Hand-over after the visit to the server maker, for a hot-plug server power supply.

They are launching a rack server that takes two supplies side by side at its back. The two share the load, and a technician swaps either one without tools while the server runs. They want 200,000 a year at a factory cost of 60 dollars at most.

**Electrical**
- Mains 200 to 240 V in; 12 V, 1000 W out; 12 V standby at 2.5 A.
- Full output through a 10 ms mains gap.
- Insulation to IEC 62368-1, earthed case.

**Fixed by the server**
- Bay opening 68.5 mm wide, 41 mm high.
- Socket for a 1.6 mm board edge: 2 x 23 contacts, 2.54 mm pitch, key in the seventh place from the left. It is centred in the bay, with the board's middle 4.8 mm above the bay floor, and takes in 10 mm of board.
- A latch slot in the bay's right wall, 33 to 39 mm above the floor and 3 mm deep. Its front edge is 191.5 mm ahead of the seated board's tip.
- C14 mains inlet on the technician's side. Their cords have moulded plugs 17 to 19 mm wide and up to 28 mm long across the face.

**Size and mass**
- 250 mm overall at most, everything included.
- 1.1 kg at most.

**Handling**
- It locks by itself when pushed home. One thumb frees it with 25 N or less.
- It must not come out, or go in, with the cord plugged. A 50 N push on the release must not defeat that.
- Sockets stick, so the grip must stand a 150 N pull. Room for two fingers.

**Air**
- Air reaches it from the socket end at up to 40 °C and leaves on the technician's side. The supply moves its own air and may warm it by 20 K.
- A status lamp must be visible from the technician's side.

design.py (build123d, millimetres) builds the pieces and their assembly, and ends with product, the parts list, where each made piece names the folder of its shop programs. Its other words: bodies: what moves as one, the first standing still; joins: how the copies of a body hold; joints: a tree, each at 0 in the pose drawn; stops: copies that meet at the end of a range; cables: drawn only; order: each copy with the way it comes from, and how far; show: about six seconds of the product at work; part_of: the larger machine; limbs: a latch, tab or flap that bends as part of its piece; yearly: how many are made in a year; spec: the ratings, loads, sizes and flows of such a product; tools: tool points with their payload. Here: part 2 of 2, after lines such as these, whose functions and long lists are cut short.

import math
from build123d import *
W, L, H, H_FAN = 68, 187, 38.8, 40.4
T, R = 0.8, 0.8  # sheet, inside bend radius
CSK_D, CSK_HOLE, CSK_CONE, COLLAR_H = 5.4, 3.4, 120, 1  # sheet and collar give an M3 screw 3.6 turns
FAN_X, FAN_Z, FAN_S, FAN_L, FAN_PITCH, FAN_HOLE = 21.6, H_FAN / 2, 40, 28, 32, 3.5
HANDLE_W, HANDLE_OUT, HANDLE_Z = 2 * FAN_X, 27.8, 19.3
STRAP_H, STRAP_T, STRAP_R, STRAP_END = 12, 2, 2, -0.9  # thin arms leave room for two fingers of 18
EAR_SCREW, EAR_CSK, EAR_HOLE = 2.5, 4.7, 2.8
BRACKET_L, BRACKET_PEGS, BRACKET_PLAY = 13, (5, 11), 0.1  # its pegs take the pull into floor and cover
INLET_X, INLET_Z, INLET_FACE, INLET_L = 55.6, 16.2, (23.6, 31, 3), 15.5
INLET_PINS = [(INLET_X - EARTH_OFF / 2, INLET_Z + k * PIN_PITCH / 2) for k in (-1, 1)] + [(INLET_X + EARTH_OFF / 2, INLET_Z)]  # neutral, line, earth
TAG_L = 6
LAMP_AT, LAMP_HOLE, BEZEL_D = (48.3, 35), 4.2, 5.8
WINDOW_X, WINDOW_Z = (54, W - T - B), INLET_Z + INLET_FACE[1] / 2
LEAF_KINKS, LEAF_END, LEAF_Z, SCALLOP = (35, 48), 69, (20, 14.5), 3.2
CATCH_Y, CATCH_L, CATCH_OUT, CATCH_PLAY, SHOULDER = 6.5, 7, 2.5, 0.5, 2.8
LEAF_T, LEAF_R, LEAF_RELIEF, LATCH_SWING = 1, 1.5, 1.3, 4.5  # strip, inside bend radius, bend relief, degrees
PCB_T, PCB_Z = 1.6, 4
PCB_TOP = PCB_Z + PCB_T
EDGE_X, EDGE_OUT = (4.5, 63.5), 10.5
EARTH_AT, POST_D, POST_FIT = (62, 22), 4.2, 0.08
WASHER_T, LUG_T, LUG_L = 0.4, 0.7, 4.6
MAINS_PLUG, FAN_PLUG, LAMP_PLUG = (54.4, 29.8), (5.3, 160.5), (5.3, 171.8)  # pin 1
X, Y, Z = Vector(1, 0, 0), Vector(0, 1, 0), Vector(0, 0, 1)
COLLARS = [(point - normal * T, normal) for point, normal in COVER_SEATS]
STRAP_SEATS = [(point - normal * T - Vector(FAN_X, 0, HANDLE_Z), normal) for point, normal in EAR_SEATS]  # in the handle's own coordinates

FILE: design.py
def made(folder, material, finish, **more):
    return {"folder": folder, "material": material, "finish": finish, **more}


def bought(name, material, finish, grams, **more):
    return {"bought": name, "material": material, "finish": finish, "grams": grams, **more}


def copies(name, count):
    return [f"{name}-{k + 1}" for k in range(count)]

def thread(male, z0, z1, pitch=0.5, d=3):
    return [{"male": male, "d": d, "pitch": pitch, "from": [0, 0, z0], "to": [0, 0, z1]}]


def wire(d, finish, *points):
    """A lead through points; at each it heads from the point before to the point after."""
    ways = [(Vector(b) - Vector(a)).normalized() for a, b in zip(points[:1] + points[:-1], points[1:] + points[-1:])]
    return {"d": d, "finish": finish + " plastic", "through": [["case", p, tuple(way)] for p, way in zip(points, ways)]}


def loom(k, plug, pin):
    """The k-th of the fan's and lamp's leads, from behind the fan over the mains side, clear of the live heat sinks, to its plug."""
    x, z = 35.2 + k % 3, 35 + k // 3
    return [(x + 8, 30, z - 2), (x - 4, 50, z), (x - 4, 66, z), (x, 76, z), (x, 116, z), (x - 10, 130, z - 3), (x - 23, 154, z - 6),
            (plug[0], plug[1] + 2 * pin, PCB_TOP + 14), (plug[0], plug[1] + 2 * pin, PCB_TOP + 6)]


FAN = "axial fan 40 x 28, 12 V 10 W, 24 CFM, 450 Pa, four wires"
INLET = "IEC appliance inlet C14, 10 A 250 V, for a cut-out 27.5 x 20, solder tags, snap-in, 0.8 mm panel"
TAGS = [(x, INLET_L + TAG_L, z) for x, z in INLET_PINS]
FETS = ["MOSFET-1", "MOSFET-2", *copies("GaN transistor", 2), "MOSFET-3", "MOSFET-4"]
PADS = copies("Thermal pad", 6)
WOUND = ["PFC choke-1", *copies("Filter choke", 2), "Main transformer-1", "Resonant choke-1", "Standby transformer-1", "Output choke-1"]
SINK_PIN_COPIES = copies("Sink pin", 4)


def sink_steps(sink, legs, pins):
    high, low = [2 * k for k in legs], [2 * k + 1 for k in legs]
    return [{"put": [sink]}, put(pins, -Z, 10)] + [{"put": [names[k] for k in side], "from": [way, 0, 0], "travel": 20} for names in (PADS, FETS) for side, way in ((high, 1), (low, -1))] + [
        put([f"{name}-{k + 1}" for k in legs], way, 25) for name, way in (("Spring washer", -X), ("Sink screw", -X), ("Sink nut", X))]


def put(names, way, travel):
    return {"put": names, "from": tuple(way), "travel": travel}


product = {
    "name": "Hot-plug server power supply, 12 V 1000 W",
    "yearly": 200000,
    "pieces": {
        "Tray": made("tray", "galvanised steel DX51D", "zinc steel", threads=[
            {"male": False, "d": 3, "pitch": 0.5, "from": tuple(p), "to": tuple(p - n * (T + COLLAR_H))} for p, n in COLLARS]),
        "Cover": made("cover", "galvanised steel DX51D", "zinc steel"),
        "Handle bracket": made("bracket", "galvanised steel DX51D", "zinc steel"),
        "Latch": made("latch", "stainless steel 420", "stainless steel"),
        "Thumb tab": made("thumb_tab", "PC-ABS V0", "#c22f45 plastic"),
        "Handle": made("handle", "stainless steel 304", "stainless steel", threads=[
            {"male": False, "d": EAR_SCREW, "pitch": 0.45, "from": tuple(p), "to": tuple(p - n * STRAP_T)} for p, n in STRAP_SEATS]),
        "Top label": made("top_label", "PET", "white plastic"),
        "Hub label": made("hub_label", "PET", "#5fd6dc plastic"),
        "Air seal": made("air_seal", "foam", "black foam"),
        "Floor liner": made("floor_liner", "PC V0", "black plastic", flexible=True),
        "Top liner": made("top_liner", "PC V0", "black plastic", flexible=True),
        "Main board": made("main_board", "FR4", "green"),
        "Control card": made("control_card", "FR4", "green"),
        "PFC heat sink": made("pfc_sink", "aluminium 6063-T6", "aluminium"),
        "LLC heat sink": made("llc_sink", "aluminium 6063-T6", "aluminium"),
        "Thermal pad": made("thermal_pad", "silicone", "grey rubber"),
        "Gap pad": made("gap_pad", "silicone", "grey rubber"),
        "Bus bar": made("bus_bar", "copper", "tin"),
        "Card header": bought("right-angle pin header, 2 mm pitch, 27 ways with 6 left out", "brass", "black plastic", 1.5),
        "GaN transistor": bought("GaN cascode transistor 650 V 70 mOhm, TO-220F, loses 3 W", "epoxy", "black plastic", 2),
        "MOSFET": bought("MOSFET 600 V 60 mOhm, TO-220F, loses 2 W", "epoxy", "black plastic", 2),
        "PFC choke": bought("toroidal choke 300 uH 8 A, 30 x 15, taped over a foil screen, loses 5 W", "copper", "#e0c040 plastic", 52),
        "Output choke": bought("ferrite power bead 50 nH 100 A, 0.1 mOhm, loses 0.7 W", "ferrite", "dark grey plastic", 9),
        "Mains fuse": bought("ceramic fuse 5 x 20, T8A H 250 V, breaks 1500 A, sleeved, with solder leads", "ceramic", "black plastic", 1.5),
        "Sink pin": bought("knurled solder pin 1.3 x 7, tinned", "brass", "tin", 0.1),
        "Filter choke": bought("common-mode choke 2 x 2 mH 8 A, 20 x 10, loses 1 W", "copper", "copper", 15),
        "Bulk capacitor": bought("electrolytic capacitor 680 uF 450 V 105 C, 30 x 50", "aluminium", "#16325c plastic", 54),
        "Capacitor bed": bought("neutral-cure silicone adhesive V0, 0.8 ml", "silicone", "white rubber", 1),  # dispensed wet, drawn cured
        "Main transformer": bought("taped transformer PQ32/30, 16:1:1, primary 70 uH, 1000 W rating, loses 9 W", "ferrite", "#e0c040 plastic", 105),
        "Resonant choke": bought("choke PQ20/16, 9 uH 7 A, loses 2 W", "ferrite", "#e0c040 plastic", 20),
        "Standby transformer": bought("taped flyback transformer PQ20/20, 7:1, leakage 1% at most, 12 V 4 A with bias winding, loses 1.5 W", "ferrite", "#e0c040 plastic", 24),
        "Fan frame": bought(FAN, "PBT-GF30 V0", "black plastic", 32),
        "Fan rotor": bought(FAN, "PBT-GF30 V0", "black plastic", 18),
        "Push rivet": bought("nylon push rivet 3.5, grip 4.8, flat head 7.2", "PA6", "dark grey plastic", 0.1, flexible=True),
        "Inlet": bought(INLET, "PA6 V0", "black plastic", 6),
        "Inlet pin": bought(INLET, "brass", "nickel", 1),
        "Inlet earth pin": bought(INLET, "brass", "nickel", 1.2),
        "Lamp bezel": bought("snap-in holder for a 3 mm LED", "PA6", "black plastic", 0.1, flexible=True),

        "Status LED": {"bought": "LED 3", "finish": "white plastic"},
        "Latch rivet": bought("countersunk tubular rivet 3 x 3.5, steel, grips 1.8", "steel", "blackened steel", 0.1, set=True),
        "Cover screw": bought("low countersunk screw M3x3, head 5.4 x 0.7, cross recess, thread lock", "steel", "zinc steel", 0.2, threads=thread(True, -0.7, -3)),
        "Handle screw": bought("low countersunk screw M2.5x3, cross recess, thread lock", "steel", "zinc steel", 0.1, threads=thread(True, -0.7, -3, 0.45, EAR_SCREW)),
        "Standoff": bought("self-clinching standoff M3 x 4 for sheet from 0.6", "steel", "zinc steel", 0.3, threads=thread(False, PCB_Z, 0)),
        "Board screw": {"bought": "ISO7045 M3x5, thread lock"},
        "Earth screw": {"bought": "ISO7045 M3x5"},
        "Sink screw": {"bought": "ISO7045 M3x12"},
        "Sink nut": bought("square nut M3, 5.5 x 2.4", "steel", "zinc steel", 0.4, threads=thread(False, 2.4, 0)),
        "Spring washer": bought("curved spring washer DIN 137 A 3, 6 x 0.4", "spring steel", "zinc steel", 0.06),  # drawn flat, as tightened
        "Toothed washer": bought("toothed lock washer DIN 6798 J 3.2, teeth inside", "spring steel", "zinc steel", 0.05),
        "Earth lug": bought("crimp ring terminal M3, bent 90 degrees, 1.5 mm2", "copper", "tin", 0.6),
    },
    "bodies": {"case": [], "rotor": ["Fan rotor-1"]},

    "joins": [
        *[[s, "Tray-1", "press"] for s in copies("Standoff", 7)],  # clinched: the sheet flows into a groove
        *[[r, "Fan frame-1", "snap"] for r in copies("Push rivet", 4)],
        *[[r, "Latch-1", "stake"] for r in copies("Latch rivet", 2)],
        ["Inlet-1", "Tray-1", "snap"], ["Lamp bezel-1", "Tray-1", "snap"], ["Thumb tab-1", "Latch-1", "snap"],
        ["Status LED-1", "Lamp bezel-1", "press"],  # the holder's lips also click over the LED's flange
        ["Top label-1", "Cover-1", "glue"], ["Hub label-1", "Tray-1", "glue"], ["Air seal-1", "Cover-1", "glue"],
        ["Top liner-1", "Cover-1", "glue"], ["Floor liner-1", "Tray-1", "glue"], ["Card header-1", "Control card-1", "solder"],
        *[[c, "Main board-1", "solder"] for c in (*FETS, *WOUND, *SINK_PIN_COPIES, "Bus bar-1", "Mains fuse-1", "Bulk capacitor-1", "Card header-1")],
        *[[pin, ("PFC heat sink-1", "LLC heat sink-1")[k // 2], "press"] for k, pin in enumerate(SINK_PIN_COPIES)],
        *[[pad, "Tray-1", "glue"] for pad in copies("Gap pad", 2)],
        *[[c, "Main board-1", "glue"] for c in ("Capacitor bed-1", "PFC choke-1", "Resonant choke-1", "Main transformer-1", "Control card-1")],
        ["Bulk capacitor-1", "Capacitor bed-1", "glue"],
    ],
    "joints": [{"name": "fan", "type": "hinge", "on": "case", "moves": "rotor", "at": [FAN_X, T, FAN_Z], "axis": [0, 1, 0]}],
    "limbs": [{"name": "latch", "of": "Latch-1", "box": [[WINDOW_X[0], -HANDLE_OUT, 0], [W + 4, LEAF_KINKS[1], H]], "at": [W - T - LEAF_T / 2, LEAF_KINKS[1], 29],
               "axis": [0, 0, -1], "range": [0, LATCH_SWING], "with": ["Thumb tab-1"]}],
    "stops": [{"joint": "latch", "at": 0, "between": ["latch", "Cover-1"]}, {"joint": "latch", "at": LATCH_SWING, "between": ["latch", "Tray-1"]}],
    # The plugs on the board, the sleeves on the inlet's tags and the reinforced silicone sleeve, 0.5 thick, round the leads that cross the mains side are left out
    "cables": [
        *[wire(1.1, colour, (FAN_X + 8.5 + k / 2, 2, 29.2 - 1.2 * k), (FAN_X + 15.5, 2, 32.3 - 1.2 * k), (HANDLE_W - T, 2.4, 32.3 - 1.2 * k),
               (HANDLE_W + 1.4, 6, 32.3 - 1.2 * k), (HANDLE_W + 1.4, BRACKET_L + 3, 32.3 - 1.2 * k), *loom(k, FAN_PLUG, k))
          for k, colour in enumerate(("red", "white", "blue", "black"))],
        *[wire(1, colour, (LAMP_AT[0] + 2.54 * k - 1.27, 8, LAMP_AT[1]), (LAMP_AT[0] + k - 1, 14, LAMP_AT[1]), *loom(4 + k, LAMP_PLUG, k)) for k, colour in enumerate(("orange", "black"))],
        wire(2.4, "brown", TAGS[1], (54, 24, 25), (MAINS_PLUG[0], MAINS_PLUG[1] - 2, 26), (*MAINS_PLUG, 22), (*MAINS_PLUG, PCB_TOP + 10)),
        wire(2.4, "blue", TAGS[0], (50.5, 22.5, 11), (46.5, 22, 19), (46.5, 25, 26), *[(MAINS_PLUG[0] - 7.92, MAINS_PLUG[1], z) for z in (23, PCB_TOP + 10)]),
        wire(2.4, "#9bc53d", TAGS[2], (59.6, 24, 16), (61.6, 21.5, 16.4), (EARTH_AT[0], EARTH_AT[1] - LUG_L, 14), (EARTH_AT[0], EARTH_AT[1] - LUG_L, PCB_Z + 7.4)),
    ],
    "order": [
        {"put": ["Tray-1"]},
        put(copies("Standoff", 7), -Z, 10),
        put(["Hub label-1"], -Y, 12),
        {"put": ["Floor liner-1"], "path": [[0, 0, 3.5], [7, 0, 0], [0, 0, 45]]},
        put(copies("Gap pad", 2), Z, 45),
        {"group": "pfc", "steps": sink_steps("PFC heat sink-1", (0, 1), SINK_PIN_COPIES[:2])},
        {"group": "llc", "steps": sink_steps("LLC heat sink-1", (2,), SINK_PIN_COPIES[2:])},
        {"group": "card", "steps": [{"put": ["Control card-1"]}, put(["Card header-1"], X, 10)]},
        {"group": "board", "steps": [{"put": ["Main board-1"]}, put(["@pfc"], Z, 40), put(["@llc"], Z, 40), put(["@card"], Z, 40), put(["Capacitor bed-1"], Z, 40),
                                     put([*WOUND, "Bulk capacitor-1", "Mains fuse-1"], Z, 40), put(["Bus bar-1"], Z, 40)]},
        put(["@board"], Z, 45),
        put(copies("Board screw", 6), Z, 45),
        put(["Toothed washer-1"], Z, 40), put(["Earth lug-1"], Z, 40), put(["Toothed washer-2"], Z, 40), put(["Earth screw-1"], Z, 40),
        {"put": ["Handle bracket-1"], "path": [[-3, 0, 0], [0, 10, 0], [0, 0, 45]]},
        put(["Handle-1"], -Y, 12), put(copies("Handle screw", 2), -X, 12), put(["Handle screw-3", "Handle screw-4"], X, 30),
        put(["Inlet-1", *copies("Inlet pin", 2), "Inlet earth pin-1"], -Y, 35),
        put(["Lamp bezel-1"], -Y, 12), put(["Status LED-1"], Y, 8),
        put(["Fan frame-1", "Fan rotor-1"], Z, 45),
        put(copies("Push rivet", 4), -Y, 20),
        {"group": "lid", "steps": [{"put": ["Cover-1"]}, put(["Top liner-1"], -Z, 45), put(["Latch-1"], -X, 12), put(copies("Latch rivet", 2), X, 10), put(["Thumb tab-1"], -Y, 12)]},
        put(["@lid"], Z, 45),
        put(copies("Cover screw", 3), X, 10), put(["Cover screw-4"], Z, 10),
        put(["Top label-1", "Air seal-1"], Z, 10),
    ],
    "show": [{"light": True, "seconds": 0.5}, {"move": {"fan": 2160}, "seconds": 3, "steady": True}, {"light": False, "seconds": 0.5},
             {"move": {"latch": LATCH_SWING}, "seconds": 1}, {"move": {"latch": 0}, "seconds": 1}],
    "part_of": "rack server",
    "spec": {
        "size": [HANDLE_OUT + L + EDGE_OUT, W + CATCH_OUT, H_FAN], "grams": 1014,
        "volts": 230, "watts": 1000,  # the output, from 200 to 240 V
        "mates": [["Inlet-1", "C14"], ["Fan frame-1", "fan 40"], ["Tray-1", "fan 40 seat"]],
        "swap": {"pull": [0, -1, 0], "grip": "Handle-1", "release": "latch", "tools": False},
        "air": {"in": [0, 1, 0], "watts": 60, "rise": 15},
        "amps": {"Bus bar-1": 65},  # one half of the secondary at 83 A out; the board's planes take a share
        "loads": [{"on": "Handle-1", "newtons": 150, "way": [0, -1, 0], "at": [FAN_X, -HANDLE_OUT + STRAP_T, HANDLE_Z]}, {"joint": "latch", "newtons": 50}],
    },
}
